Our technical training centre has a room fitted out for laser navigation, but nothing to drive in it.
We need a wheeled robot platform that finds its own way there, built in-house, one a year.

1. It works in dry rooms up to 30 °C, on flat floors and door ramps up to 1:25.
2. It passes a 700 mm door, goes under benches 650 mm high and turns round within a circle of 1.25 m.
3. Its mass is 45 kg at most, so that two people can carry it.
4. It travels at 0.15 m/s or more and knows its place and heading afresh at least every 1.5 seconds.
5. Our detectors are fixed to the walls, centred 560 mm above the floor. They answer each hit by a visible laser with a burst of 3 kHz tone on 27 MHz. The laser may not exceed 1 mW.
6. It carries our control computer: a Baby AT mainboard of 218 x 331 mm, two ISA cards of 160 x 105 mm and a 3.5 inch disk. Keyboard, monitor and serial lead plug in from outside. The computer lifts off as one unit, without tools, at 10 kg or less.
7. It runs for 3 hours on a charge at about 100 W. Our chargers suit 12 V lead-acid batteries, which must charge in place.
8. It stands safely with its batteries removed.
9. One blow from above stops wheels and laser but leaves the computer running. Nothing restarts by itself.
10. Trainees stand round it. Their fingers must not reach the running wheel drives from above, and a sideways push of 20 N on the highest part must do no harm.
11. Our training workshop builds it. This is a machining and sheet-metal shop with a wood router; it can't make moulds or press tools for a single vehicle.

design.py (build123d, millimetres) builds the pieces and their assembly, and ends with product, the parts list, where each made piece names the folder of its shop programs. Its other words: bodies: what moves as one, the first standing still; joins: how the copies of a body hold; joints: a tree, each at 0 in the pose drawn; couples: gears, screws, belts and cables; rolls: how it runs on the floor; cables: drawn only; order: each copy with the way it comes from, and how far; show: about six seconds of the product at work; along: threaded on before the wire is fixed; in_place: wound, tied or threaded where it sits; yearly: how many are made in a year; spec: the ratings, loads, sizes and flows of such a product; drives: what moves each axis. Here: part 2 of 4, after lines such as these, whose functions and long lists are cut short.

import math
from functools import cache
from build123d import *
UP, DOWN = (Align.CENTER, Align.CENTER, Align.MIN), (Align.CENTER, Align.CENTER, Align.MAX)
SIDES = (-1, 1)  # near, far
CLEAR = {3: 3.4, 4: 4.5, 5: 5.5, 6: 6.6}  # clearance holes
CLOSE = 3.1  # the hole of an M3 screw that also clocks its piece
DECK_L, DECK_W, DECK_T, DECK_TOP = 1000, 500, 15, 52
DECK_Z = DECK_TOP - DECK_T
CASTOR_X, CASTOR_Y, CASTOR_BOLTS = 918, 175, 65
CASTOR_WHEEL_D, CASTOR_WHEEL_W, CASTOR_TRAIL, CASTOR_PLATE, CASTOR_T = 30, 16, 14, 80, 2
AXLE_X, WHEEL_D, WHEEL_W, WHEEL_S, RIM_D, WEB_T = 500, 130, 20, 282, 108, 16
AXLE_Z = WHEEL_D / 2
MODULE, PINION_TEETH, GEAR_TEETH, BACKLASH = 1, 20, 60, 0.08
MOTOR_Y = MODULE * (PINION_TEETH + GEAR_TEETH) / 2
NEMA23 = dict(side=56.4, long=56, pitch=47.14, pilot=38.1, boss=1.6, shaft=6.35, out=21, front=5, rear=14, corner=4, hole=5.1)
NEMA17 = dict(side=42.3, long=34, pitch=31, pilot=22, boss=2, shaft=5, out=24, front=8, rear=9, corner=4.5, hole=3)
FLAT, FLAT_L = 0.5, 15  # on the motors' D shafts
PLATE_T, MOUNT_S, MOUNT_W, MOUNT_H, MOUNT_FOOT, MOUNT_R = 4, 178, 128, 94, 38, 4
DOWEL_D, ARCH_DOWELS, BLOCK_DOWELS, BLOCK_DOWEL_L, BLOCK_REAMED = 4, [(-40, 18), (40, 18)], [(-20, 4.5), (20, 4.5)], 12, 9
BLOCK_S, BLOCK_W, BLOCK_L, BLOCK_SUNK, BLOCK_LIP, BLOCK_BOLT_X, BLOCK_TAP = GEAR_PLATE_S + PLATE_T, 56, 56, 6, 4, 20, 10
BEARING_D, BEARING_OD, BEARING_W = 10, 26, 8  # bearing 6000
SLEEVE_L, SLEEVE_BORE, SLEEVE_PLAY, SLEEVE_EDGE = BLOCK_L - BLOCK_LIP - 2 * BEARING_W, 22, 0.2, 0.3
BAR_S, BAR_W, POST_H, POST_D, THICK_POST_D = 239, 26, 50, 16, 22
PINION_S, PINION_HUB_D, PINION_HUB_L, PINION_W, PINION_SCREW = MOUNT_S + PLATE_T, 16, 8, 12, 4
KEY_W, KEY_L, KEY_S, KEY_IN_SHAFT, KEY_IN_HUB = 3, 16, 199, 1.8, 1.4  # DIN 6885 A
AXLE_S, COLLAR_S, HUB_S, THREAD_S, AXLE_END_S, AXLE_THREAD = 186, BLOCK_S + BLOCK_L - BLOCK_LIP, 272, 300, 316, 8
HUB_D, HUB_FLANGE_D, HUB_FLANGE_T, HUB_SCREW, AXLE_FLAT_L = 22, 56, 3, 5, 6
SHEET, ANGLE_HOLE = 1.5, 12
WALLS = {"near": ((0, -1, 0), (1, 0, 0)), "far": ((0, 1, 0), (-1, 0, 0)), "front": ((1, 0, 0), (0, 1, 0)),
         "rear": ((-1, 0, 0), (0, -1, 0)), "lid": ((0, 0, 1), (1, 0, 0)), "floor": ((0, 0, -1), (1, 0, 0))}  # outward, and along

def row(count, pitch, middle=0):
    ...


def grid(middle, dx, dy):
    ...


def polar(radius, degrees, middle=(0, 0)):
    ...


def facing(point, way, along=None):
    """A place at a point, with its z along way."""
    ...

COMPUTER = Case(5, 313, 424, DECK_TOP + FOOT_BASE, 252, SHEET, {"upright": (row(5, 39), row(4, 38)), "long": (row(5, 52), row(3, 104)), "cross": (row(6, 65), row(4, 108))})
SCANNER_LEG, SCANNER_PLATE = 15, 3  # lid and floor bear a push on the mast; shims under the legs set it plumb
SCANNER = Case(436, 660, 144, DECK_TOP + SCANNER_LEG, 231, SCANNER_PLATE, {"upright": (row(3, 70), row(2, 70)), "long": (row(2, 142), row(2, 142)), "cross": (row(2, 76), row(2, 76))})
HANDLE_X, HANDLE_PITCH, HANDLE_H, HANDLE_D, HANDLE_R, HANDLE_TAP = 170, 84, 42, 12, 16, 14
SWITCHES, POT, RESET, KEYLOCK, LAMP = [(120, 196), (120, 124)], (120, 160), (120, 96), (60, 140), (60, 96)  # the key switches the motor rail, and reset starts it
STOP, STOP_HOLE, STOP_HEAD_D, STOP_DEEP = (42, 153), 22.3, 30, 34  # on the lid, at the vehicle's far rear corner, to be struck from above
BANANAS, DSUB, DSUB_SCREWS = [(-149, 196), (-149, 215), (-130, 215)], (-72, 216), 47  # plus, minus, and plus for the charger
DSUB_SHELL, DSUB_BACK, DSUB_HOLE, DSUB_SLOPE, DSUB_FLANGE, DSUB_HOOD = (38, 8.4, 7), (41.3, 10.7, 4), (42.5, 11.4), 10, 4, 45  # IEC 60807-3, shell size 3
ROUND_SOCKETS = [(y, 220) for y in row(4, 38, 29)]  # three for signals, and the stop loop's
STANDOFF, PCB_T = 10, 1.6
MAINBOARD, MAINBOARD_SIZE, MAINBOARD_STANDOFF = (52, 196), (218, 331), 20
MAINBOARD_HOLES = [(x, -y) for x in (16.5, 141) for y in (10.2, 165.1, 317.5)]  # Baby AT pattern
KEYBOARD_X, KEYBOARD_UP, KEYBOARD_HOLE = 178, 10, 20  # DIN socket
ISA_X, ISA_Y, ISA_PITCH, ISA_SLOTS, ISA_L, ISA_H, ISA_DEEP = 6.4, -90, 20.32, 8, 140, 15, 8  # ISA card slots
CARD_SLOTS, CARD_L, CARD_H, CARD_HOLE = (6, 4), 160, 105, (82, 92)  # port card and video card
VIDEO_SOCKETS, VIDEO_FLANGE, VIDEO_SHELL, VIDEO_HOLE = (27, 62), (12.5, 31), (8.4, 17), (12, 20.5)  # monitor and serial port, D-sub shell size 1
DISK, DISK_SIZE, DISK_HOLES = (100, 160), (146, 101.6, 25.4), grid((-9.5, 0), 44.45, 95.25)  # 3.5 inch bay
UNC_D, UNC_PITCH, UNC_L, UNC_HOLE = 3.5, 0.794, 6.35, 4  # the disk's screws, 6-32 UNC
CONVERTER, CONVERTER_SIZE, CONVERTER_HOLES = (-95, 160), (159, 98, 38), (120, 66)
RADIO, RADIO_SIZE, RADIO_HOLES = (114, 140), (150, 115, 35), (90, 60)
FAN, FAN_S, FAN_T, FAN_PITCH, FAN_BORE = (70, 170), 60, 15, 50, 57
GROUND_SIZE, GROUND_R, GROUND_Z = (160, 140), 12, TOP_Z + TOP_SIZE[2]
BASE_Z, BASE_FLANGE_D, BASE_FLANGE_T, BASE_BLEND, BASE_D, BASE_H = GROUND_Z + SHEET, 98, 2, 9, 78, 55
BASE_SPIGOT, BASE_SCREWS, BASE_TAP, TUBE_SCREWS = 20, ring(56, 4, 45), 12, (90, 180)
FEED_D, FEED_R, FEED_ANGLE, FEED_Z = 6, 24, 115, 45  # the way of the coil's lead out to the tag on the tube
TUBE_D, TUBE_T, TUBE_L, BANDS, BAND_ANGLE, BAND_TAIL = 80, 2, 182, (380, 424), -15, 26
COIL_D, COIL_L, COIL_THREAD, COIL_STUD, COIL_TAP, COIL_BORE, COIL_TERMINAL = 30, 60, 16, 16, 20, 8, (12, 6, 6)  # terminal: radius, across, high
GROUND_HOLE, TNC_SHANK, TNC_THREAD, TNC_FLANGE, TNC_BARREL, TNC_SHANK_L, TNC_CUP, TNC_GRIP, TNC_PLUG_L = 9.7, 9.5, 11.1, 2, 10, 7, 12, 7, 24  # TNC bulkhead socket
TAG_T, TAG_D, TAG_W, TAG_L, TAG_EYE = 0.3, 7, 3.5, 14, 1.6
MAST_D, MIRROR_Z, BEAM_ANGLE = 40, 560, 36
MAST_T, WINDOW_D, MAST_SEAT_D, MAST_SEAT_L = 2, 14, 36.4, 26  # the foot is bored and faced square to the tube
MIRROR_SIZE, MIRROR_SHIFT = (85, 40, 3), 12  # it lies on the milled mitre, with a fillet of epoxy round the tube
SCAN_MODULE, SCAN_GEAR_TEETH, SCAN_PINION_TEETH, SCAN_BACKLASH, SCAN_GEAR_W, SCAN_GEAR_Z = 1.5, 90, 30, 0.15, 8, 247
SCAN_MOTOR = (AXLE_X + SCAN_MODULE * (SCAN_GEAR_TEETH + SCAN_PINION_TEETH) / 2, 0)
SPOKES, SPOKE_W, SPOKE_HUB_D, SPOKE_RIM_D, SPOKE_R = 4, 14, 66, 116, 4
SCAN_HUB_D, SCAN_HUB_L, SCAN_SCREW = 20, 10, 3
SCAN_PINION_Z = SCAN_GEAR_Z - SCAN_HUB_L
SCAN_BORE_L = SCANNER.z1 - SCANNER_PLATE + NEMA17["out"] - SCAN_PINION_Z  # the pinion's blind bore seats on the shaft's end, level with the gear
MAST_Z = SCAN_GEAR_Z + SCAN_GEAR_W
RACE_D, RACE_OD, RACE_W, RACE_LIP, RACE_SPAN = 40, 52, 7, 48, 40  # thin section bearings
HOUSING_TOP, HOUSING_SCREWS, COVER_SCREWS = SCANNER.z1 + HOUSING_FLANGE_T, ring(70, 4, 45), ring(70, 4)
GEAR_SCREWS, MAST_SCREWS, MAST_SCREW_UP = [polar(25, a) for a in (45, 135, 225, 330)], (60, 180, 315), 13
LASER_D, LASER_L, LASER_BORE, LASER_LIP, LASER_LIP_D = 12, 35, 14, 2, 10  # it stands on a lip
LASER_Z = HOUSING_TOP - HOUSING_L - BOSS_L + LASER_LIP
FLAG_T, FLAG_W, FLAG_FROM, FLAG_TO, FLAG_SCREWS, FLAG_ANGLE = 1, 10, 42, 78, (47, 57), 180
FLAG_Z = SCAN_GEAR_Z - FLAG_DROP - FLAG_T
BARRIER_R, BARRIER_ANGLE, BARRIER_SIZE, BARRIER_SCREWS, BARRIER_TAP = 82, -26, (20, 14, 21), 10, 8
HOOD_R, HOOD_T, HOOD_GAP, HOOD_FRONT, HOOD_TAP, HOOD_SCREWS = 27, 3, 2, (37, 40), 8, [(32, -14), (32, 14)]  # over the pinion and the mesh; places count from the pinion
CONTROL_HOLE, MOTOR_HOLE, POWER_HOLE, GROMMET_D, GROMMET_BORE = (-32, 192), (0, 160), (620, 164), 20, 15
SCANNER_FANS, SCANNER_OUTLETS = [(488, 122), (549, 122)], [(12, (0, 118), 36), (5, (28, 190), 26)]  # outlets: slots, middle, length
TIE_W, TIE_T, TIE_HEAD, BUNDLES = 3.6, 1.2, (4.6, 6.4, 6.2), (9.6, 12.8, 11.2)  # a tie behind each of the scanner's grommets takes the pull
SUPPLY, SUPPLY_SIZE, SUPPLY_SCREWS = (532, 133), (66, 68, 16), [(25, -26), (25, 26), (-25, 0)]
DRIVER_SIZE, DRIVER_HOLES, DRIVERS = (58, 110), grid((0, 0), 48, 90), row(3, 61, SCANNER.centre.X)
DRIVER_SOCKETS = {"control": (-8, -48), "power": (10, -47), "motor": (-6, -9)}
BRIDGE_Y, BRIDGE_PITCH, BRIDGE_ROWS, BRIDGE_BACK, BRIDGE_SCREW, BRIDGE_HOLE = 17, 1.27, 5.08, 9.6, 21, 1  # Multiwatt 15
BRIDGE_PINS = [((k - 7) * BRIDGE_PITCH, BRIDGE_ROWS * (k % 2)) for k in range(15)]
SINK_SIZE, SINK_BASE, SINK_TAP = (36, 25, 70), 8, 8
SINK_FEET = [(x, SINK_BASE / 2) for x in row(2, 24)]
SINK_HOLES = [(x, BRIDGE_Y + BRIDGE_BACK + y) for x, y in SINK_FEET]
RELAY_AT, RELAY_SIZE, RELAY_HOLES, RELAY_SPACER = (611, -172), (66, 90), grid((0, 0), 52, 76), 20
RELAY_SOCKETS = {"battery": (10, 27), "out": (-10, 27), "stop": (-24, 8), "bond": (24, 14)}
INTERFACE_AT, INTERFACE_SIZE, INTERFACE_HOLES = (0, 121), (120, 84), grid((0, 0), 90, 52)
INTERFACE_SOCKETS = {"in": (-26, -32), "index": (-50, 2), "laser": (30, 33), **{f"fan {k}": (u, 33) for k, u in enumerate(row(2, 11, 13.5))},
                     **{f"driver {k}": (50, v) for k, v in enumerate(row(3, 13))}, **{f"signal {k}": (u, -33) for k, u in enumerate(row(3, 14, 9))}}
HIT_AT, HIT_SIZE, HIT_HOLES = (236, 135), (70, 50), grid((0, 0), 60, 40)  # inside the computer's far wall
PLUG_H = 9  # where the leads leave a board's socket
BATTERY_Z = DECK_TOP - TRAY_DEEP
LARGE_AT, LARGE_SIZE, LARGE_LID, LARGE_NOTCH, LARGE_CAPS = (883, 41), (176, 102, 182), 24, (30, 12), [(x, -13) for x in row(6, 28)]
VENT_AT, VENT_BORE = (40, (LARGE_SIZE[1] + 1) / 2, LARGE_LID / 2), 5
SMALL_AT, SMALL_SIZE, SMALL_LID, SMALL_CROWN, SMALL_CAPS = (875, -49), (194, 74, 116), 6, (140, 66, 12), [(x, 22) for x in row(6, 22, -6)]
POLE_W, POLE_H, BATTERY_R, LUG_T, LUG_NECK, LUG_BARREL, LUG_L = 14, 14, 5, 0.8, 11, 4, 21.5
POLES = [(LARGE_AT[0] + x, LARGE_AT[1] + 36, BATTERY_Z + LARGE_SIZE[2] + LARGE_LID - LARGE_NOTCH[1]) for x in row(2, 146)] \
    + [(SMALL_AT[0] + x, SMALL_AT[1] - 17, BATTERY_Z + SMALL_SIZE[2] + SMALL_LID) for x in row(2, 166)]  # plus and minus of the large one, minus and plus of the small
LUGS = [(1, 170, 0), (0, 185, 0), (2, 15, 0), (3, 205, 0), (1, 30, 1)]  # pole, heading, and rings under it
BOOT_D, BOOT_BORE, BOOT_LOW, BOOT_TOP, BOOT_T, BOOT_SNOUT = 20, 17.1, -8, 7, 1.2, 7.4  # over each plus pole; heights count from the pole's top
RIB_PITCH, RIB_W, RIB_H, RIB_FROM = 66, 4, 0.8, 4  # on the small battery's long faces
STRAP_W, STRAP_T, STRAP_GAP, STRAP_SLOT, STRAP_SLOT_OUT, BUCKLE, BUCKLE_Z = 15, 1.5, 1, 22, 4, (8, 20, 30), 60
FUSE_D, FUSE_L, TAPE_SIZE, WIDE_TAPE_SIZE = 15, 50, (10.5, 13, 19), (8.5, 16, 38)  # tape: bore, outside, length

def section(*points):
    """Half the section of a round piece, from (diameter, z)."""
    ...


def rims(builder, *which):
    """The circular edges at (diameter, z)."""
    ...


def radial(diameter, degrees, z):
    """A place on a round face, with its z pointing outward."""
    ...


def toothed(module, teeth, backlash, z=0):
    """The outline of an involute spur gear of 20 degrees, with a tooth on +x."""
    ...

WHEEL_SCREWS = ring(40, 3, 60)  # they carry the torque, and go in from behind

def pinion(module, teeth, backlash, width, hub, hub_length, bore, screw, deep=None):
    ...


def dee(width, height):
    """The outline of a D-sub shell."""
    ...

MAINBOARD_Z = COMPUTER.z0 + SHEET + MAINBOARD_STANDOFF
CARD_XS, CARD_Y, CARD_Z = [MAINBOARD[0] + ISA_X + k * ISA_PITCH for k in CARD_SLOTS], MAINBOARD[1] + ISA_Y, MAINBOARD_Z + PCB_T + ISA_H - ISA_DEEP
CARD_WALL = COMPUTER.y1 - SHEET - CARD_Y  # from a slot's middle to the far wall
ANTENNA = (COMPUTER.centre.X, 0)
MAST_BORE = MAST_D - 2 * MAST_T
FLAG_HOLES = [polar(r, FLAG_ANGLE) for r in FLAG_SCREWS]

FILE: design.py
def gear_windows():
    with BuildSketch() as windows:
        Circle(SPOKE_RIM_D / 2)
        Circle(SPOKE_HUB_D / 2, mode=Mode.SUBTRACT)
        with PolarLocations(SPOKE_RIM_D / 2, SPOKES):
            Rectangle(SPOKE_RIM_D, SPOKE_W, mode=Mode.SUBTRACT)
        fillet(windows.vertices(), SPOKE_R)
    return windows.sketch


def make_scanner_gear():
    with BuildPart() as gear:
        extrude(toothed(SCAN_MODULE, SCAN_GEAR_TEETH, SCAN_BACKLASH), SCAN_GEAR_W, dir=(0, 0, 1))
        extrude(gear_windows(), SCAN_GEAR_W, dir=(0, 0, 1), mode=Mode.SUBTRACT)
        Hole(MAST_D / 2)
        with Locations(GEAR_SCREWS[:-1]):
            Hole(CLEAR[3] / 2)
        with Locations(GEAR_SCREWS[-1]):
            Hole(CLOSE / 2)
        with Locations(FLAG_HOLES):
            Hole(1.5)
    return gear.part


def make_scanner_pinion():
    return pinion(SCAN_MODULE, SCAN_PINION_TEETH, SCAN_BACKLASH, SCAN_GEAR_W, SCAN_HUB_D, SCAN_HUB_L, NEMA17["shaft"], SCAN_SCREW, SCAN_BORE_L)


def make_index_flag():
    with BuildPart() as flag:
        with BuildSketch():
            with Locations(((FLAG_FROM + FLAG_TO) / 2, 0)):
                RectangleRounded(FLAG_TO - FLAG_FROM, FLAG_W, 2)
        extrude(amount=FLAG_T)
        with Locations([(r, 0) for r in FLAG_SCREWS]):
            Hole(CLEAR[3] / 2)
    return flag.part


def make_gear_hood():
    """It stands on the case's lid, with the mast at -x. Above the flag its wall reaches close to the gear."""
    roof, lip = MAST_Z + HOOD_GAP - SCANNER.z1, FLAG_Z + FLAG_T + HOOD_GAP - SCANNER.z1
    with BuildPart() as hood:
        with BuildSketch():
            Circle(HOOD_R + HOOD_T)
            with Locations((HOOD_FRONT[0] / 2, 0)):
                RectangleRounded(*HOOD_FRONT, 4)
        extrude(amount=roof + HOOD_T)
        Cylinder(HOOD_R, roof, align=UP, mode=Mode.SUBTRACT)
        with Locations((AXLE_X - SCAN_MOTOR[0], 0)):
            Cylinder(FLAG_TO + HOOD_GAP, lip, align=UP, mode=Mode.SUBTRACT)
            Cylinder(SCAN_MODULE * (SCAN_GEAR_TEETH / 2 + 1) + HOOD_GAP, roof, align=UP, mode=Mode.SUBTRACT)
        with Locations([facing((x, y, 0), (0, 0, -1)) for x, y in HOOD_SCREWS]):
            Hole(1.5, HOOD_TAP)
    return hood.part


MAST_L = MIRROR_Z - MAST_Z
MITRE = Plane((0, 0, MAST_L), (1, 0, 1), (-1, 0, 1))


def make_mast():
    """The beam leaves along +x, through the tall side."""
    with BuildPart() as mast:
        Cylinder(MAST_D / 2, MAST_L + MAST_D, align=UP)
        Hole(MAST_BORE / 2)
        Cylinder(MAST_SEAT_D / 2, MAST_SEAT_L, align=UP, mode=Mode.SUBTRACT)
        chamfer(rims(mast, (MAST_SEAT_D, 0)), SLEEVE_EDGE)
        split(bisect_by=MITRE, keep=Keep.BOTTOM)
        with Locations(radial(MAST_D, 0, MAST_L)):
            Hole(WINDOW_D / 2, MAST_D / 4)
        with Locations([radial(MAST_D, a, MAST_SCREW_UP) for a in MAST_SCREWS[:-1]]):
            Hole(CLEAR[3] / 2, 2 * MAST_T)
        with Locations(radial(MAST_D, MAST_SCREWS[-1], MAST_SCREW_UP)):
            Hole(CLOSE / 2, 2 * MAST_T)
    return mast.part


# ======== Made pieces: bare boards

def bare_board(size, holes, pins=()):
    with BuildPart() as board:
        Box(*size, PCB_T, align=UP)
        with Locations(holes):
            Hole(1.6)
        for pin in pins:
            with Locations(pin):
                Hole(BRIDGE_HOLE / 2)
    return board.part


def make_driver_board():
    return bare_board(DRIVER_SIZE, DRIVER_HOLES + SINK_HOLES, [(x, BRIDGE_Y + y) for x, y in BRIDGE_PINS])


def make_relay_board():
    return bare_board(RELAY_SIZE, RELAY_HOLES)


def make_interface_board():
    return bare_board(INTERFACE_SIZE, INTERFACE_HOLES)


def make_hit_board():
    return bare_board(HIT_SIZE, HIT_HOLES)


# ======== Bought pieces: fasteners

HEADS = {"pan": {2.9: (5.5, 2.4), 3: (5.6, 2.4), UNC_D: (6.9, 2.5), 4: (8, 3.1), 4.2: (8, 3.5)}, "cap": {4: (7, 4)}, "button": {4: (7.6, 2.2)}}
FLATS, NUT_H, HEX_HEAD, KEYS = {3: 5.5, 4: 7, 5: 8, 6: 10, 8: 13}, {3: 2.4, 4: 3.2, 5: 4.7, 6: 5.2, 8: 6.8}, {5: 3.5, 6: 4}, {4: 2.5}
LOCK_H = {3: 4, 4: 5, 5: 6.2, 6: 7, 8: 9.2}  # nuts with a nylon insert


def hexagon(flats, z=0):
    with BuildSketch(Plane.XY.offset(z)) as outline:
        RegularPolygon(flats / 2, 6, major_radius=False)
    return outline.sketch


@cache
def make_screw(head, d, length):
    with BuildPart() as screw:
        Cylinder(d / 2, length, align=DOWN)
        chamfer(screw.edges().group_by(Axis.Z)[0], 0.11 * d)
        if head == "hex":
            extrude(hexagon(FLATS[d]), HEX_HEAD[d])
        elif head == "set":
            extrude(hexagon(d / 2), -d / 2, mode=Mode.SUBTRACT)
        elif head == "countersunk":
            Cone(d / 2, d, d / 2, align=DOWN)
            Box(d, 0.6, 1, align=DOWN, mode=Mode.SUBTRACT)
        else:
            across, high = HEADS[head][d]
            Cylinder(across / 2, high, align=UP)
            chamfer(screw.edges().group_by(Axis.Z)[-1], *((0.1 * d,) if head == "cap" else (0.5 * high,)))
            if head == "pan":
                with Locations((0, 0, high)):
                    Box(0.9 * d, 0.2 * d, high / 2, align=DOWN, mode=Mode.SUBTRACT)
                    Box(0.2 * d, 0.9 * d, high / 2, align=DOWN, mode=Mode.SUBTRACT)
            else:
                extrude(hexagon(KEYS[d], high), -high / 2, mode=Mode.SUBTRACT)
    return screw.part


@cache
def make_nut(d, flats=None, high=None):
    with BuildPart() as nut:
        extrude(hexagon(flats or FLATS[d]), high or NUT_H[d])
        Hole(d / 2)
    return nut.part


def make_lock_nut(d):
    with BuildPart() as nut:
        extrude(hexagon(FLATS[d]), NUT_H[d])
        with Locations((0, 0, NUT_H[d])):
            Cone(0.47 * FLATS[d], 0.4 * FLATS[d], LOCK_H[d] - NUT_H[d], align=UP)
        Hole(d / 2)
    return nut.part


@cache
def make_washer(bore, outer, thick):
    with BuildPart() as washer:
        Cylinder(outer / 2, thick, align=UP)
        Hole(bore / 2)
    return washer.part


def make_standoff(d, length):
    with BuildPart() as standoff:
        Cylinder(0.59 * FLATS[d], length, align=UP)
        chamfer(standoff.edges().filter_by(GeomType.CIRCLE), 0.08 * FLATS[d])
        with BuildSketch():
            RegularPolygon(FLATS[d] / 2, 6, major_radius=False, rotation=30)
        extrude(amount=length, mode=Mode.INTERSECT)
        Hole(d / 2)
    return standoff.part


RACE_PITCH, RACE_BALL, RACE_BALLS = (RACE_D + RACE_OD) / 2, 3, 28


def make_race_ring(bore, outer):
    with BuildPart() as race_ring:
        with BuildSketch(Plane.XZ):
            with Locations(((bore + outer) / 4, RACE_W / 2)):
                Rectangle((outer - bore) / 2, RACE_W)
            chamfer(vertices(), RACE_W * 0.04)
            with Locations((RACE_PITCH / 2, RACE_W / 2)):
                Circle(RACE_BALL * 0.52, mode=Mode.SUBTRACT)
        revolve(axis=Axis.Z)
    return race_ring.part


def make_race_balls():
    with BuildPart() as balls:
        with BuildSketch(Plane.XZ):  # cage
            with Locations((RACE_PITCH / 2, RACE_W / 2 + RACE_BALL * 0.2)):
                Rectangle(RACE_BALL * 0.35, RACE_BALL * 0.8)
        revolve(axis=Axis.Z)
        with Locations((0, 0, RACE_W / 2)), PolarLocations(RACE_PITCH / 2, RACE_BALLS):
            Sphere(RACE_BALL / 2)
    return balls.part


def make_open_ring(bore, outer, thick, lugs=0):
    with BuildPart() as clip:
        with BuildSketch():
            Circle(outer / 2)
            if lugs:
                with Locations([(x, -bore / 2 - lugs / 3) for x in row(2, 1.6 * lugs)]):
                    Circle(lugs / 2)
            Circle(bore / 2, mode=Mode.SUBTRACT)
            Rectangle(2.4, outer, align=(Align.CENTER, Align.MAX), mode=Mode.SUBTRACT)
        extrude(amount=thick)
    return clip.part


def make_dowel(length):
    with BuildPart() as dowel:
        Cylinder(DOWEL_D / 2, length, align=UP)
        chamfer(dowel.edges().filter_by(GeomType.CIRCLE), 0.1 * DOWEL_D)
    return dowel.part


def make_key():
    with BuildPart() as key:
        with BuildSketch():
            SlotOverall(KEY_L, KEY_W)
        extrude(amount=KEY_W)
    return key.part


def make_grommet():
    bore, hole, flange = GROMMET_BORE, GROMMET_D, GROMMET_D + 5
    with BuildPart() as grommet:
        revolve(section((bore, 2), (flange, 2), (flange, 0), (hole, 0), (hole, -SHEET), (flange, -SHEET), (flange, -SHEET - 2), (bore, -SHEET - 2)), Axis.Z)
    return grommet.part


# ======== Bought pieces: motors, wheels and castors

def motor_slice(m, top, tall):
    with BuildPart() as block:
        with Locations((0, 0, top)):
            Box(m["side"], m["side"], tall, align=DOWN)
        chamfer(block.edges().filter_by(Axis.Z), m["corner"])
        if m["hole"] > 3 and top < 0:  # room for the screw heads
            with Locations((0, 0, top)), PolarLocations(m["pitch"] / math.sqrt(2), 4, 45):
                Cylinder(4.8, tall, align=DOWN, mode=Mode.SUBTRACT)
                Box(m["side"], 9.6, tall, align=(Align.MIN, Align.CENTER, Align.MAX), mode=Mode.SUBTRACT)
    return block.part


def lead_exit(m):
    return 0, -m["side"] / 2 - 4, 0.6 * m["rear"] - m["long"]


def make_motor_caps(m):
    with BuildPart() as caps:
        add(motor_slice(m, 0, m["front"]))
        Cylinder(m["pilot"] / 2, m["boss"], align=UP)
        with Locations((0, 0, m["boss"])):
            Hole(m["shaft"] / 2 + 0.1, m["boss"] + m["front"] - 1)
        with GridLocations(m["pitch"], m["pitch"], 2, 2):
            Hole(m["hole"] / 2, 5 if m["hole"] > 3 else 4.5)
        add(motor_slice(m, m["rear"] - m["long"], m["rear"]))
        with Locations(lead_exit(m)):  # socket of the motor lead
            Box(14, 5, 7, align=(Align.CENTER, Align.MIN, Align.CENTER))
    return caps.part


def make_motor_stator(m):
    return motor_slice(m, -m["front"], m["long"] - m["front"] - m["rear"])


def make_motor_shaft(m):
    with BuildPart() as shaft:
        with Locations((0, 0, m["out"])):
            Cylinder(m["shaft"] / 2, m["out"] + m["front"] - 1.2, align=DOWN)
        chamfer(shaft.edges().group_by(Axis.Z)[-1], 0.3)
        with Locations((0, m["shaft"] / 2 - FLAT, m["out"])):
            Box(m["shaft"], m["shaft"], FLAT_L, align=(Align.CENTER, Align.MIN, Align.MAX), mode=Mode.SUBTRACT)
    return shaft.part


def make_wheel_disc():
    face = [(HUB_D, WEB_T / 2), (58, WEB_T / 2), (62, 10), (72, 10), (78, 5), (88, 5), (98, 10), (RIM_D, 10)]  # web, raised ring, groove and rim
    with BuildPart() as disc:
        revolve(section(*face, *((d, -z) for d, z in face[::-1])), Axis.Z)
        fillet(rims(disc, *((d, way * z) for d, z in face[2:7] for way in SIDES)), 3)
        with Locations(WHEEL_SCREWS):
            Hole(CLEAR[3] / 2)
    return disc.part


def make_tyre():
    with BuildPart() as tyre:
        Cylinder(WHEEL_D / 2, WHEEL_W)
        fillet(tyre.edges().filter_by(GeomType.CIRCLE), 7)
        Hole(RIM_D / 2)
    return tyre.part


CASTOR_RACE_D, CASTOR_RACE_H, CASTOR_AXLE_D, CASTOR_AXLE = 34, 3, 5, (-CASTOR_TRAIL, 0, CASTOR_WHEEL_D / 2 - DECK_Z)


def make_castor_plate():
    with BuildPart() as plate:
        Box(CASTOR_PLATE, CASTOR_PLATE, CASTOR_T, align=DOWN)
        fillet(plate.edges().filter_by(Axis.Z), 6)
        with GridLocations(CASTOR_BOLTS, CASTOR_BOLTS, 2, 2):
            Hole(CLEAR[5] / 2)
        crown = CASTOR_T + CASTOR_RACE_H
        revolve(section((0, -CASTOR_T), (CASTOR_RACE_D, -CASTOR_T), (CASTOR_RACE_D - 4, 0.1 - crown), (7, 0.1 - crown), (7, -crown - 1.6), (10, -crown - 1.6),
                        (8, -crown - 3), (0, -crown - 3)), Axis.Z)  # ball race and riveted king pin
    return plate.part


def make_castor_fork():
    top, inner = -CASTOR_T - CASTOR_RACE_H, CASTOR_WHEEL_W + 1
    with BuildPart() as fork:
        with BuildSketch(Plane.XZ):
            with Locations((CASTOR_AXLE[0], CASTOR_AXLE[2])):
                Circle(CASTOR_AXLE_D + 1)
            with Locations((0, top - 2)):
                Rectangle(CASTOR_RACE_D, 4)
            make_hull()
        extrude(amount=inner / 2 + SHEET, both=True)
        with Locations((0, 0, top - SHEET)):
            Box(2 * CASTOR_PLATE, inner, DECK_Z, align=DOWN, mode=Mode.SUBTRACT)
        Hole(3.6)
        with Locations(Location(CASTOR_AXLE, (90, 0, 0))):
            Cylinder(CASTOR_AXLE_D / 2, inner + 6)
    return fork.part


def make_castor_wheel():
    with BuildPart() as wheel:
        with Locations(Location(CASTOR_AXLE, (90, 0, 0))):
            Cylinder(CASTOR_WHEEL_D / 2, CASTOR_WHEEL_W)
            fillet(wheel.edges().filter_by(GeomType.CIRCLE), 2.5)
            Cylinder(CASTOR_AXLE_D, CASTOR_WHEEL_W + 0.7)
            Cylinder(CASTOR_AXLE_D / 2 + 0.1, 2 * CASTOR_WHEEL_W, mode=Mode.SUBTRACT)
    return wheel.part


# ======== Bought pieces: computer, controls and sockets

def make_handle():
    half, top = HANDLE_PITCH / 2, HANDLE_H - HANDLE_D / 2
    with BuildPart() as handle:
        with BuildLine(Plane.XZ) as bow:
            FilletPolyline((-half, 0), (-half, top), (half, top), (half, 0), radius=HANDLE_R)
        with BuildSketch():
            with Locations((-half, 0)):
                Circle(HANDLE_D / 2)
        sweep(path=bow.line)
        with Locations([facing((x, 0, 0), (0, 0, -1)) for x in (-half, half)]):
            Hole(2, HANDLE_TAP)
    return handle.part


MAINBOARD_HEADERS = {"power": (200, -60), "panel": (45, -318)}


def make_mainboard():
    with BuildPart() as board:
        Box(*MAINBOARD_SIZE, PCB_T, align=(Align.MIN, Align.MAX, Align.MIN))
        with Locations(MAINBOARD_HOLES):
            Hole(CLEAR[3] / 2)
    return board.part


def make_mainboard_parts():
    with BuildPart() as parts:
        with Locations([(ISA_X + k * ISA_PITCH, ISA_Y) for k in range(ISA_SLOTS)]):
            Box(9, ISA_L, ISA_H, align=UP)
            with Locations((0, 0, ISA_H)):
                Box(PCB_T, ISA_L - 6, ISA_DEEP, align=DOWN, mode=Mode.SUBTRACT)
        with Locations((KEYBOARD_X, 0)):  # keyboard socket
            Box(21, 16, 2 * KEYBOARD_UP, align=(Align.CENTER, Align.MAX, Align.MIN))
        with Locations(facing((KEYBOARD_X, 0, KEYBOARD_UP), (0, 1, 0))):
            Hole(7, 10)
        with Locations((75, -265)):  # processor under its cooler
            Box(50, 50, 10, align=UP)
            with GridLocations(6.5, 0, 8, 1):
                Box(2, 50, 28, align=UP)
        with Locations((185, -220)), GridLocations(10, 0, 4, 1):  # memory
            Box(4, 108, 28, align=UP)
        with Locations((50, -195), (105, -195), (128, -260)):  # chip set
            Box(28, 28, 3, align=UP)
        with Locations(MAINBOARD_HEADERS["power"]):  # P8 and P9
            Box(9, 48, PLUG_H, align=UP)
        with Locations(MAINBOARD_HEADERS["panel"]):
            Box(18, 5, PLUG_H, align=UP)
    return parts.part


CARD_HEADERS, DISK_HEADER = (-45, 0), (-35, 70)


def make_card():
    """It stands in its slot along x."""
    with BuildPart() as card:
        with BuildSketch(Plane.XZ):
            Rectangle(ISA_L - 7, ISA_DEEP + 2, align=(Align.CENTER, Align.MIN))
            with Locations((10, ISA_DEEP + 2)):
                Rectangle(CARD_L, CARD_H - ISA_DEEP - 2, align=(Align.CENTER, Align.MIN))
            with Locations(CARD_HOLE):
                Circle(CLEAR[3] / 2, mode=Mode.SUBTRACT)
        extrude(amount=PCB_T / 2, both=True)
    return card.part


def make_port_card_parts():
    with BuildPart() as parts:
        with Locations((-30, 55), (35, 55)):  # two 8255 ports
            Box(52, 14, 5, align=UP)
        with Locations((0, 28)), GridLocations(32, 0, 4, 1):
            Box(24, 7, 4, align=UP)
        with Locations([(x, CARD_HOLE[1]) for x in CARD_HEADERS]):
            Box(36, 9, PLUG_H, align=UP)
    return parts.part


def make_video_card_parts():
    with BuildPart() as parts:
        with Locations((20, 40), (-35, 35)):  # graphics chip; disk and serial controller
            Box(28, 28, 3, align=UP)
        with Locations(DISK_HEADER):
            Box(58, 9, PLUG_H, align=UP)
        with Locations([facing((CARD_WALL - 0.3, up, VIDEO_FLANGE[0] / 2), (1, 0, 0), (0, 0, 1)) for up in VIDEO_SOCKETS]):
            Box(*VIDEO_FLANGE, 24, align=DOWN)
            Box(*VIDEO_SHELL, 6, align=UP)
    return parts.part


def cased_unit(size, holes, sockets, tap=3):
    """A unit that lies on a wall with tapped holes in its back; sockets: places on its face."""
    with BuildPart() as unit:
        Box(*size, align=UP)
        chamfer(unit.edges().filter_by(Axis.Z), 1.5)
        with Locations([facing((x, y, 0), (0, 0, -1)) for x, y in holes]):
            Hole(tap / 2, 6)
        with Locations([(x, y, size[2]) for x, y in sockets]):
            Box(10, 12, 5, align=UP)
    return unit.part


DISK_SOCKETS = {"data": (-62, -20), "power": (-62, 25)}
CONVERTER_SOCKETS = dict(zip(("plus", "minus", "radio", "board", "fan", "disk"), ((x, 38) for x in row(6, 22))))
RADIO_SOCKETS = {"coax": (60, 40), "power": (60, 10), "audio": (0, 0)}
SUPPLY_SOCKETS = {"in": (-20, 22), "out": (10, 22)}


def panel_part(*steps):
    """A round part through a panel: (diameter, from, to) along z."""
    with BuildPart() as part:
        for d, low, high in steps:
            with Locations((0, 0, low)):
                Cylinder(d / 2, high - low, align=UP)
        chamfer(part.edges().group_by(Axis.Z)[-1], 0.5)
    return part.part


def make_toggle_switch():
    with BuildPart() as switch:
        Box(17.5, 29, 20, align=DOWN)
        Cylinder(6, 12, align=UP)
        with Locations(Location((0, 0, 8), (-9, 0, 0))):
            Cone(1.8, 2.7, 19, align=UP)
        with Locations((0, 0, -20)), GridLocations(0, 19, 1, 2):
            Box(6.3, 0.8, 8, align=DOWN)
    return switch.part


def make_key_switch():
    with BuildPart() as lock:
        add(panel_part((19, -24, 0), (23, 0, 5)))
        with Locations((0, 0, 5)):
            Box(2, 10, 6, align=DOWN, mode=Mode.SUBTRACT)
    return lock.part


def make_potentiometer():
    return panel_part((24, -12, 0), (8, 0, 8), (6, 8, 37))


def make_reset_button():
    return panel_part((12, -18, 0), (16, 0, 4), (11, 4, 12))


def make_lamp():
    return panel_part((8, -16, 0), (10, 0, 2), (5, 2, 5))


def make_banana_plug():
    return panel_part((4, -12, 0), (9, 0, 28), (6, 28, 40))


def make_banana_socket():
    with BuildPart() as socket:
        add(panel_part((4.8, -22, -14), (8, -14, 0), (11, 0, 2.5)))
        with Locations((0, 0, 2.5)):
            Hole(2, 14.5)
    return socket.part


def make_round_socket():
    with BuildPart() as socket:
        add(panel_part((12, -10, -2), (15, -2, 0), (12, 0, 9.5)))
        with Locations((0, 0, 9.5)):
            Hole(4.8, 8.5)
    return socket.part


def make_round_plug():
    with BuildPart() as plug:
        revolve(section((0, 1), (9.3, 1), (9.3, 9.5), (12, 9.5), (12, 4.5), (15, 4.5), (15, 13), (13, 13), (13, 26), (9, 30), (9, 35), (0, 35)), Axis.Z)
    return plug.part


def make_dsub_socket():
    with BuildPart() as socket:
        Box(53, 12.5, DSUB_FLANGE, align=DOWN)
        fillet(socket.edges().filter_by(Axis.Z), 2)
        with GridLocations(DSUB_SCREWS, 0, 2, 1):
            Hole(1.5)
        extrude(dee(*DSUB_SHELL[:2]), DSUB_SHELL[2], dir=(0, 0, 1))
        extrude(dee(*DSUB_BACK[:2]), DSUB_FLANGE + DSUB_BACK[2], dir=(0, 0, -1))
    return socket.part


def make_dsub_plug():
    with BuildPart() as hood:
        with BuildSketch(Plane.XZ):
            half = [(27, 0.7), (27, 14), (10, 39), (10, DSUB_HOOD)]
            Polygon(*half, *((-x, z) for x, z in half[::-1]), align=None)
        extrude(amount=8, both=True)
        fillet(hood.edges().filter_by(Axis.Y), 2)
        extrude(dee(DSUB_SHELL[0] - 0.06, DSUB_SHELL[1] - 0.06), DSUB_SHELL[2], dir=(0, 0, 1), mode=Mode.SUBTRACT)
    return hood.part


def make_fan():
    with BuildPart() as fan:
        with BuildSketch():
            RectangleRounded(FAN_S, FAN_S, 4)
        extrude(amount=FAN_T)
        Hole(FAN_BORE / 2)
        with GridLocations(FAN_PITCH, FAN_PITCH, 2, 2):
            Hole(2.15)
        Cylinder(14.5, FAN_T - 0.5, align=UP)
        with PolarLocations(FAN_BORE / 2 - 7, 3):  # struts
            Box(16, 3.8, 2.4, align=UP)
        with Locations((0, 0, 8.5)), PolarLocations(20.5, 7):  # blades
            Box(13, 13, 1, rotation=(40, 0, 0))
    return fan.part


def make_stop_body():
    with BuildPart() as body:
        add(panel_part((20, -STOP_DEEP, -13), (22, -13, 0), (29.5, 0, 11)))
        with Locations((0, 0, 11)):
            Hole(9.15, 6)
    return body.part


def make_stop_head():
    with BuildPart() as head:
        Cylinder(9, 10, align=UP)
        with Locations((0, 0, 10)):
            Cylinder(STOP_HEAD_D / 2, 19, align=UP)
        fillet(head.edges().group_by(Axis.Z)[-1], 6)
    return head.part


# ======== Bought pieces: scanner, antenna and supply

def make_bridge_chip():
    """L298 in Multiwatt 15, standing on the board's top face."""
    with BuildPart() as chip:
        with Locations((0, BRIDGE_BACK, 3.5)):
            Box(20, 4.9, 10.7, align=(Align.CENTER, Align.MAX, Align.MIN))
            Box(20, 1.6, 20.5, align=(Align.CENTER, Align.MAX, Align.MIN))
        with Locations(facing((0, BRIDGE_BACK, BRIDGE_SCREW), (0, 1, 0))):
            Hole(1.9, 1.6)
        for x, y in BRIDGE_PINS:
            with Locations((x, y, -3)):
                Box(0.6, 0.5, 7.5, align=UP)
            with Locations((x, y, 4)):
                Box(0.6, BRIDGE_ROWS + 1 - y, 0.5, align=(Align.CENTER, Align.MIN, Align.MIN))
    return chip.part


def make_heat_sink():
    wide, deep, high = SINK_SIZE
    with BuildPart() as sink:
        with BuildSketch():
            Rectangle(wide, SINK_BASE, align=(Align.CENTER, Align.MIN))
            with GridLocations((wide - 1.5) / 5, 0, 6, 1):
                Rectangle(1.5, deep, align=(Align.CENTER, Align.MIN))
        extrude(amount=high)
        with Locations(facing((0, 0, BRIDGE_SCREW), (0, -1, 0)), *(facing((x, y, 0), (0, 0, -1)) for x, y in SINK_FEET)):
            Hole(1.5, SINK_TAP)
    return sink.part


def make_light_barrier():
    """The slot opens toward -x."""
    with BuildPart() as barrier:
        Box(*BARRIER_SIZE, align=UP)
        with Locations((-BARRIER_SIZE[0] / 2, 0, FLAG_Z + FLAG_T / 2 - SCANNER.z1)):
            Box(BARRIER_SIZE[0], BARRIER_SIZE[1], 5, mode=Mode.SUBTRACT)
        with Locations([facing((x, 0, 0), (0, 0, -1)) for x in row(2, BARRIER_SCREWS)]):
            Hole(1.5, BARRIER_TAP)
    return barrier.part


def make_laser():
    return panel_part((LASER_D, 0, LASER_L))


def make_mirror():
    with BuildPart() as glass:
        Box(*MIRROR_SIZE, align=UP)
        chamfer(glass.edges().filter_by(Axis.Z), 2)
    return glass.part


def make_loading_coil():
    with BuildPart() as coil:
        add(panel_part((COIL_THREAD, -COIL_STUD, 0), (COIL_D, 0, COIL_L), (COIL_D + 3, 8, COIL_L - 8)))
        Hole(COIL_BORE / 2)
        with Locations((0, 0, COIL_L)), PolarLocations(COIL_TERMINAL[0], 2):  # a screw terminal for each end of the winding
            Cylinder(COIL_TERMINAL[1] / 2, COIL_TERMINAL[2], align=UP)
    return coil.part


def make_antenna_socket():
    """Its flange lies under the ground plate, on z = 0; the solder cup points up."""
    with BuildPart() as socket:
        add(panel_part((TNC_THREAD, -TNC_FLANGE - TNC_BARREL, -TNC_FLANGE), (14, -TNC_FLANGE, 0), (TNC_SHANK, 0, TNC_SHANK_L), (2.4, TNC_SHANK_L, TNC_CUP)))
    return socket.part


def make_antenna_plug():
    with BuildPart() as plug:
        revolve(section((0, -TNC_GRIP), (TNC_THREAD, -TNC_GRIP), (TNC_THREAD, 0), (14.5, 0), (14.5, -13), (11, -13), (11, -17), (7, -17), (7, -TNC_PLUG_L), (0, -TNC_PLUG_L)), Axis.Z)
    return plug.part


def make_solder_tag():
    with BuildPart() as tag:
        with BuildSketch():
            Circle(TAG_D / 2)
            with Locations((TAG_L / 2, 0)):
                SlotOverall(TAG_L, TAG_W)
            Circle(2.15, mode=Mode.SUBTRACT)
            with Locations((TAG_L - TAG_W / 2, 0)):
                Circle(TAG_EYE / 2, mode=Mode.SUBTRACT)
        extrude(amount=TAG_T)
    return tag.part


def make_cable_tie(bundle, tail=0):
    with BuildPart() as tie:
        Cylinder(bundle / 2 + TIE_T, TIE_W)
        with Locations((bundle / 2, 0, 0)):
            Box(*TIE_HEAD, align=(Align.MIN, Align.CENTER, Align.CENTER))
        if tail:
            with Locations((bundle / 2 + TIE_HEAD[0] / 2, 0, 0)):
                Box(TIE_T, tail, TIE_W, align=(Align.MIN, Align.MIN, Align.CENTER))
        Hole(bundle / 2)
    return tie.part


def make_battery_case(size):
    with BuildPart() as case:
        Box(*size, align=UP)
        fillet(case.edges().filter_by(Axis.Z), BATTERY_R)
    return case.part


def make_small_battery_case():
    with BuildPart() as case:
        add(make_battery_case(SMALL_SIZE))
        with Locations((0, 0, RIB_FROM)), GridLocations(RIB_PITCH, 0, 2, 1):
            Box(RIB_W, SMALL_SIZE[1] + 2 * RIB_H, SMALL_SIZE[2] - RIB_FROM, align=UP)
    return case.part


def make_large_battery_lid():
    (long, wide, _), (notch, deep) = LARGE_SIZE, LARGE_NOTCH
    with BuildPart() as lid:
        add(make_battery_case((long + 1, wide + 1, LARGE_LID)))
        chamfer(lid.edges().group_by(Axis.Z)[-1], 2)
        with Locations([(x, wide / 2, LARGE_LID) for x in row(2, long)]):
            Box(2 * notch, 2 * notch, deep, align=DOWN, mode=Mode.SUBTRACT)
        with Locations(facing(VENT_AT, (0, 1, 0))):  # nipple of the vent hose
            Cylinder(VENT_BORE / 2 + 0.03, 6, align=UP)
    return lid.part


def make_small_battery_lid():
    with BuildPart() as lid:
        add(make_battery_case((SMALL_SIZE[0] + 1, SMALL_SIZE[1] + 1, SMALL_LID)))
        with Locations((0, 2, SMALL_LID)):
            add(make_battery_case(SMALL_CROWN))
        chamfer(lid.edges().group_by(Axis.Z)[-1], 2)
    return lid.part


def make_battery_strap(*bends):
    """A loop under the deck and over the battery, with its buckle on the front end; bends: half the width and the height of each upper bend."""
    end, low = bends[0][0], DECK_Z - BATTERY_Z
    with BuildPart() as strap:
        with BuildSketch(Plane.XZ):
            for t, mode in ((STRAP_T, Mode.ADD), (0, Mode.SUBTRACT)):
                half = [(end + t, low - t), *((x + t, z + t) for x, z in bends)]
                Polygon(*half, *((-x, z) for x, z in half[::-1]), align=None, mode=mode)
        extrude(amount=STRAP_W / 2, both=True)
        with Locations((end + STRAP_T, 0, BUCKLE_Z)):
            Box(*BUCKLE, align=(Align.MIN, Align.CENTER, Align.CENTER))
    return strap.part


def make_cell_cap():
    with BuildPart() as cap:
        Cylinder(8, 4, align=UP)
        Box(14, 3, 6, align=UP)
    return cap.part


def make_vent_hose():
    """It leaves the lid's far side and hangs down by the corner."""
    with BuildPart() as hose:
        with BuildLine() as run:
            FilletPolyline((0, 0, 0), (0, 16, 0), (4, 16, -40), (52, 8, -84), (54, 8, -126), radius=9)
        with BuildSketch(Plane.XZ):
            Circle(VENT_BORE / 2 + 1)
            Circle(VENT_BORE / 2, mode=Mode.SUBTRACT)
        sweep(path=run.line)
    return hose.part


def make_battery_pole():
    with BuildPart() as pole:
        Box(POLE_W, POLE_W, POLE_H, align=UP)
        chamfer(pole.edges().filter_by(Axis.Z), 2)
        with Locations((0, 0, POLE_H)):
            Hole(3, 12)
    return pole.part


def make_ring_terminal():
    with BuildPart() as lug:
        with BuildSketch():
            Circle(6)
            Rectangle(LUG_NECK - 0.2, 0.85 * LUG_BARREL, align=(Align.MIN, Align.CENTER))
            Circle(3.2, mode=Mode.SUBTRACT)
        extrude(amount=LUG_T)
        with BuildSketch(Plane.YZ.offset(LUG_NECK - 0.8)), Locations((0, LUG_BARREL / 2)):
            Circle(LUG_BARREL / 2)
            Circle(LUG_BARREL / 2 - LUG_T, mode=Mode.SUBTRACT)
        extrude(amount=4.8)
    return lug.part


def make_terminal_sleeve():
    with BuildPart() as sleeve:
        with BuildSketch(Plane.YZ.offset(LUG_NECK)), Locations((0, LUG_BARREL / 2)):
            Circle(2.45)
            Circle(LUG_BARREL / 2 + 0.03, mode=Mode.SUBTRACT)
        extrude(amount=LUG_L - LUG_NECK)
        fillet(sleeve.edges().filter_by(GeomType.CIRCLE).group_by(Axis.X)[-1].sort_by(SortBy.RADIUS)[-1], 0.2)
    return sleeve.part


def make_pole_boot():
    """Open below; the snout covers the ring terminal's sleeve, along +x."""
    with BuildPart() as boot:
        with Locations((0, 0, BOOT_LOW)):
            Cylinder(BOOT_D / 2, BOOT_TOP - BOOT_LOW, align=UP)
        fillet(boot.edges().group_by(Axis.Z)[-1], 2 * BOOT_T)
        with Locations((0, 0, -BOOT_T)):
            Box(LUG_L + 2, BOOT_SNOUT, BOOT_TOP, align=(Align.MIN, Align.CENTER, Align.MIN))
        with Locations((0, 0, BOOT_LOW)):
            Cylinder(BOOT_BORE / 2, BOOT_TOP - BOOT_LOW - BOOT_T, align=UP, mode=Mode.SUBTRACT)
            Box(LUG_L + 2, BOOT_SNOUT - 2 * BOOT_T, BOOT_TOP - BOOT_LOW - 2 * BOOT_T, align=(Align.MIN, Align.CENTER, Align.MIN), mode=Mode.SUBTRACT)
    return boot.part


def make_fuse_holder():
    with BuildPart() as holder:
        add(panel_part((FUSE_D - 2, 0, FUSE_L), (FUSE_D, 4, 10), (FUSE_D, FUSE_L - 16, FUSE_L - 4)))
    return holder.part


def make_charging_plug():
    with BuildPart() as plug:
        revolve(section((0, 0), (7, 0), (15, 12), (15, 36), (10, 36), (10, 44), (0, 44)), Axis.Z)
    return plug.part


def make_tape_wrap(bore, outer, length):
    with BuildPart() as wrap:
        Cylinder(outer / 2, length)
        chamfer(wrap.edges().filter_by(GeomType.CIRCLE), (outer - bore) / 3)
        Hole(bore / 2)
    return wrap.part


# ======== Places

def copies(piece, places):
    return [place * piece for place in places]


def drive(side, s, x=0, y=0, turn=0):
    """The frame of a drive at station s: z outward, y up."""
    return facing((AXLE_X, 0, AXLE_Z), (0, side, 0), (-side, 0, 0)) * Location((x, y, s), (0, 0, turn))


def drives(s, points=((0, 0),), turn=0, then=Location()):
    return [drive(side, s, x, y, turn) * then for side in SIDES for x, y in points]


def on(points, z, then=Location()):
    return [Pos(x, y, z) * then for x, y in points]


def mast(z):
    return Location((AXLE_X, 0, z), (0, 0, BEAM_ANGLE))


def case_screws(case):
    return [facing(point, WALLS[wall][0]) for wall, _, point in case.screws()]


FLIP = Rot(180, 0, 0)
PINION_TURN, SCAN_PINION_TURN, AXLE_TURN = 180 / PINION_TEETH, 180 / SCAN_PINION_TEETH, 90

DRIVE_MOTORS = [drive(side, MOUNT_S, 0, MOTOR_Y, 90 * side) for side in SIDES]  # their leads point at the computer
DRIVE_PINIONS, MOTOR_SCREWS = drives(PINION_S, [(0, MOTOR_Y)], PINION_TURN), grid((0, MOTOR_Y), NEMA23["pitch"], NEMA23["pitch"])
BEARINGS = [drive(side, s) for side in SIDES for s in (BLOCK_S, COLLAR_S - BEARING_W)]
BAR_Z, WHEEL_MIDDLE = DECK_TOP + POST_H, WHEEL_S + WHEEL_W / 2
WHEEL_SCREW_PLACES = [wheel * p for wheel in drives(WHEEL_MIDDLE, turn=AXLE_TURN) for p in on(WHEEL_SCREWS, -WEB_T / 2, FLIP)]
SCAN_MOTOR_PLACE, SCAN_PINION = Pos(*SCAN_MOTOR, SCANNER.z1 - SCANNER_PLATE), Location((*SCAN_MOTOR, SCAN_PINION_Z), (0, 0, SCAN_PINION_TURN))
HOUSING, RACES = Pos(AXLE_X, 0, HOUSING_TOP), [Pos(AXLE_X, 0, HOUSING_TOP - down) for down in (RACE_W, RACE_SPAN)]
DRIVER_Z = SCANNER.z0 + SCANNER_PLATE + STANDOFF
DRIVER_PLACES = on([(x, 0) for x in DRIVERS], DRIVER_Z)
RELAY_PLACE = Pos(*RELAY_AT, DECK_TOP + RELAY_SPACER)
INTERFACE_PLACE = SCANNER.outside("front", INTERFACE_AT, STANDOFF)
BARRIER_PLACE = Location((*polar(BARRIER_R, BARRIER_ANGLE, (AXLE_X, 0)), SCANNER.z1), (0, 0, BARRIER_ANGLE))
SUPPLY_PLACE, STOP_PLACE = SCANNER.inside("near", SUPPLY), COMPUTER.outside("lid", STOP)
GROMMETS = [SCANNER.outside("rear", CONTROL_HOLE), SCANNER.outside("rear", MOTOR_HOLE), SCANNER.outside("far", POWER_HOLE), COMPUTER.outside("lid", ANTENNA)]
TIES = [grommet * Location((0, 0, -SHEET - 2 - TIE_HEAD[2] / 2), (0, 0, 90)) for grommet in GROMMETS[:3]]
FANS = [(COMPUTER, FAN), *((SCANNER, at) for at in SCANNER_FANS)]
MAINBOARD_PLACE, CARDS = Pos(*MAINBOARD, MAINBOARD_Z), [Location((x, CARD_Y, CARD_Z), (0, 0, 90)) for x in CARD_XS]
CARD_PARTS, HIT_PLACE = [card * facing((0, -PCB_T / 2, 0), (0, -1, 0), (1, 0, 0)) for card in CARDS], COMPUTER.inside("far", HIT_AT, STANDOFF)
DISK_PLACE, CONVERTER_PLACE, RADIO_PLACE = COMPUTER.inside("rear", DISK), COMPUTER.inside("rear", CONVERTER), COMPUTER.inside("front", RADIO)
SWITCH_PLACES, POT_PLACE = [COMPUTER.outside("near", p, -SHEET) for p in SWITCHES], COMPUTER.outside("near", POT, -SHEET)
BANANA_PLACES, ROUND_PLACES = [COMPUTER.outside("front", p) for p in BANANAS], [COMPUTER.outside("front", p, -SHEET) for p in ROUND_SOCKETS]
DSUB_PLACE = COMPUTER.outside("front", DSUB, DSUB_FLANGE)
TUBE_Z = BASE_Z + BASE_H
COIL_PLACE, TNC_PLACE = Location((*ANTENNA, TUBE_Z + BASE_SPIGOT), (0, 0, FEED_ANGLE)), Pos(*ANTENNA, GROUND_Z)
TNC_PLUG = TNC_PLACE * Pos(0, 0, TNC_GRIP - TNC_FLANGE - TNC_BARREL)
TUBE_HOLES = [Pos(*ANTENNA, TUBE_Z) * radial(TUBE_D, a, BASE_SPIGOT / 2) for a in TUBE_SCREWS]
TAG_PLACE = TUBE_HOLES[0] * Rot(0, 0, 180)
LARGE_TOP, SMALL_TOP = BATTERY_Z + LARGE_SIZE[2] + LARGE_LID, BATTERY_Z + SMALL_SIZE[2] + SMALL_LID + SMALL_CROWN[2]
LUG_PLACES = [Pos(POLES[pole]) * Location((0, 0, POLE_H + under * LUG_T), (0, 0, heading)) for pole, heading, under in LUGS]
MOTOR_FUSE = facing((880, 58, LARGE_TOP + FUSE_D / 2), (-1, 0, 0))
COMPUTER_FUSE = facing((775, -101, 109), (-50, -3, -9))
CHARGING_PLUG = facing((974, 66, 262), (36, 0, -18))


# ======== Wiring. A socket is a place whose z is the way in which its lead leaves.

def outward(place):
    return Plane(place).z_dir


def socket(place, x=0, y=0, z=0, way=(0, 0, 1)):
    return place * facing((x, y, z), way)


def course(stops):
    """Points and headings from socket to socket; a stop is a point, or a place that also sets the heading."""
    points = [s.position if isinstance(s, Location) else Vector(s) for s in stops]
    legs = [(b - a).normalized() for a, b in zip(points, points[1:])]
    legs = [legs[0], *legs, legs[-1]]
    return [(p, outward(s) if isinstance(s, Location) else (a + b).normalized()) for s, p, a, b in zip(stops, points, legs, legs[1:])]


def lead(d, finish, *stops):
    path = course([*stops[:-1], stops[-1] * FLIP])
    return {"d": d, "finish": finish, "through": [["frame", [round(c, 2) for c in p], [round(c, 3) for c in way]] for p, way in path]}


def strand(trunk, aside=0, above=0):
    """The way of one lead in a bundle."""
    frames = [Plane(p, way.cross(Vector(0, 0, 1)), way) for p, way in course(trunk)]
    return [frame.location * Pos(aside, -above, 0) for frame in frames]


def through(grommet, x, y, way):
    """In (-1) or out (1) of a case, straight through the grommet and the tie behind it."""
    return [socket(grommet, x, y, z, (0, 0, way)) for z in (-10, 4)[::way]]


def on_board(place, sockets, name, dx=0):
    return socket(place, sockets[name][0] + dx, sockets[name][1], PCB_T + PLUG_H)


def on_unit(place, size, sockets, name, dy=0):
    return socket(place, sockets[name][0], sockets[name][1] + dy, size[2] + 5)


def fan_top(case, at):
    return socket(case.inside("far", at), 0, FAN_S / 2, FAN_T / 2, (0, 1, 0))


def outside_leads():
    relay = lambda name, dx=0: on_board(RELAY_PLACE, RELAY_SOCKETS, name, dx)
    interface = lambda name: on_board(INTERFACE_PLACE, INTERFACE_SOCKETS, name)
    lugs = [socket(p, LUG_NECK + 4, 0, LUG_BARREL / 2, (1, 0, 0)) for p in LUG_PLACES]
    sleeved = [socket(p, LUG_L + 4, 0, LUG_BARREL / 2, (1, 0, 0)) for p in LUG_PLACES]
    red_plug, black_plug = (socket(p, z=42.5) for p in BANANA_PLACES[:2])
    red, black, yellow = strand(SUPPLY_TRUNK, 1.6, -1.4), strand(SUPPLY_TRUNK, -1.6, -1.4), strand(SUPPLY_TRUNK, 0, 1.4)
    twin = [(913, -92, 192), (836, -96, 153)]
    drop = [(764, 40, 247), (736, 10, 220), (724, -20, 189), (716, -44, 152), (700, -78, 124), (660, -122, 122)]
    fused = socket(MOTOR_FUSE, way=(0, 0, -1))
    signals = [strand(SIGNAL_TRUNK, *at) for at in grid((0, 0), -4.1, 4.1)]
    from_plug = lambda k, count: [socket(ROUND_PLACES[k], z=35), (382 + 2 * k, 0.4 * ROUND_SOCKETS[k][0] + 10, 236 + 4 * (k % 2)), signals[k][0] * Pos(0, 0, -10), *signals[k][1:count]]
    return [
        lead(3, RED, lugs[3], sleeved[3], *twin, COMPUTER_FUSE * FLIP),
        lead(3, RED, socket(COMPUTER_FUSE, z=FUSE_L), *red[:3], (505, -113, 127), (462, -130, 140), (430, -146, 146), (402, -150, 180), red_plug),
        lead(3, BLACK, lugs[2], sleeved[2], (866, -28, 219), (925, -32, 213), (946, -56, 203), (913, -89, 196), (836, -93, 157), (772, -92, 114), (724, -95, 102),
             *black, (400, -147, 194), socket(black_plug, 0, -1.5)),
        lead(3, YELLOW, relay("bond"), (646, -152, 110), (672, -136, 118), (684, -118, 104), (666, -113, 92), *yellow[1:], (402, -147, 197), socket(black_plug, 0, 1.5)),
        lead(3, RED, lugs[1], sleeved[1], (772, 61, 260), (785, 48, 263), (808, 54, 263.5), socket(MOTOR_FUSE, z=FUSE_L)),
        lead(3, YELLOW, fused, (897, 70, 266), (886, 90, 266), (852, 104, 248), (800, 106, 240), (766, 76, 246), *strand(drop, 1.7), relay("battery", -2)),
        lead(3, BLACK, lugs[0], sleeved[0], (896, 96, 259), (852, 101, 243), (802, 101, 237), (770, 73, 244), *strand(drop, -1.7), relay("battery", 2)),
        lead(2.5, BLUE, fused, (912, 54, 261), (942, 56, 268), (958, 63, 270), socket(CHARGING_PLUG, 0, 1.3, way=(0, 0, -1))),
        lead(2.5, BLACK, lugs[4], sleeved[4], (992, 96, 274), (984, 86, 292), (964, 73, 289), (960, 67, 273), socket(CHARGING_PLUG, 0, -1.3, way=(0, 0, -1))),
        lead(5, BLUE, relay("out"), (612, -136, 128), (670, -92, 112), (706, -52, 96), interface("in")),
        lead(4, PALE, *from_plug(3, 5), (548, -108, 99), (578, -140, 108), relay("stop")),
        lead(3, PALE, socket(BARRIER_PLACE, BARRIER_SIZE[0] / 2, 0, 17, (1, 0, 0)), (620, -55, 246), (658, -60, 239), (676, -57, 205), (690, -52, 165), (702, -50, 136), interface("index")),
        *(lead(4, PALE, *from_plug(k, len(SIGNAL_TRUNK)), (722, INTERFACE_SOCKETS[f"signal {k}"][0] - 8, 82 + 3 * (k % 2)), interface(f"signal {k}")) for k in range(3))]


def scanner_leads():
    driver = lambda k, name: on_board(DRIVER_PLACES[k], DRIVER_SOCKETS, name)
    supply = lambda name: on_unit(SUPPLY_PLACE, SUPPLY_SIZE, SUPPLY_SOCKETS, name)
    motor = lambda place, m: socket(place, *lead_exit(m), (0, -1, 0))
    loop = lambda side: [(x, side * y, z) for x, y, z in ((375, 40, 160), (346, 80, 161), (333, 120, 153), (342, 160, 126), (374, 170, 89), (412, 156, 78), (440, 136, 98))]
    round_corner = lambda k, name: [on_board(INTERFACE_PLACE, INTERFACE_SOCKETS, name), (700 + k, 70, 124 + 9 * k), (664, 98 + 2 * k, 146 + 5 * k), *through(GROMMETS[2], *GROMMET_WAYS[k], -1)]
    return [
        *(lead(3, GREY, socket(DSUB_PLACE, dy, 0, DSUB_HOOD), (400, -56 + dy, 208), *through(GROMMETS[0], -dy, 0, -1), *via, driver(k, "control"))
          for k, (dy, via) in enumerate(zip(row(3, 3.2), ([(470, -42, 160)], [(470, -37, 172), (526, -40, 134)], [(470, -34, 176), (570, -36, 140)])))),
        lead(6, WHITE, driver(0, "motor"), (478, -7, 134), *through(GROMMETS[1], 3.3, 0, 1), *loop(-1), motor(DRIVE_MOTORS[0], NEMA23)),
        lead(6, WHITE, driver(1, "motor"), (530, 2, 122), (490, 12, 143), *through(GROMMETS[1], -3.3, 0, 1), *loop(1), motor(DRIVE_MOTORS[1], NEMA23)),
        lead(3, WHITE, driver(2, "motor"), (612, -10, 118), (642, -22, 146), (634, -54, 174), (584, -60, 178), (540, -58, 180), (524, -54, 195), (540, -54, 210), (574, -52, 204),
             motor(SCAN_MOTOR_PLACE, NEMA17)),
        *(lead(3, BLACK, *round_corner(k, f"driver {k}"), *via, driver(k, "power")) for k, via in enumerate(([(584, 10, 152), (516, -34, 122)], [(596, -10, 138)], [(621, -20, 146)]))),
        lead(3, BLACK, *round_corner(3, "laser"), (590, -6, 160), supply("in")),
        *(lead(2, BLACK, *round_corner(4 + k, f"fan {k}"), (604, 42, 172 + 4 * k), (x + 20, 58, 180 - 6 * k), fan_top(SCANNER, (x, z))) for k, (x, z) in enumerate(SCANNER_FANS)),
        lead(2, BLACK, supply("out"), (530, -26, 160), (550, 0, 170), (548, 32, 172), (516, 46, 168), (478, 42, 166), (466, 26, 150), (478, 16, 126), (496, 4, 126),
             socket(Pos(AXLE_X, 0, LASER_Z), way=(0, 0, -1)))]
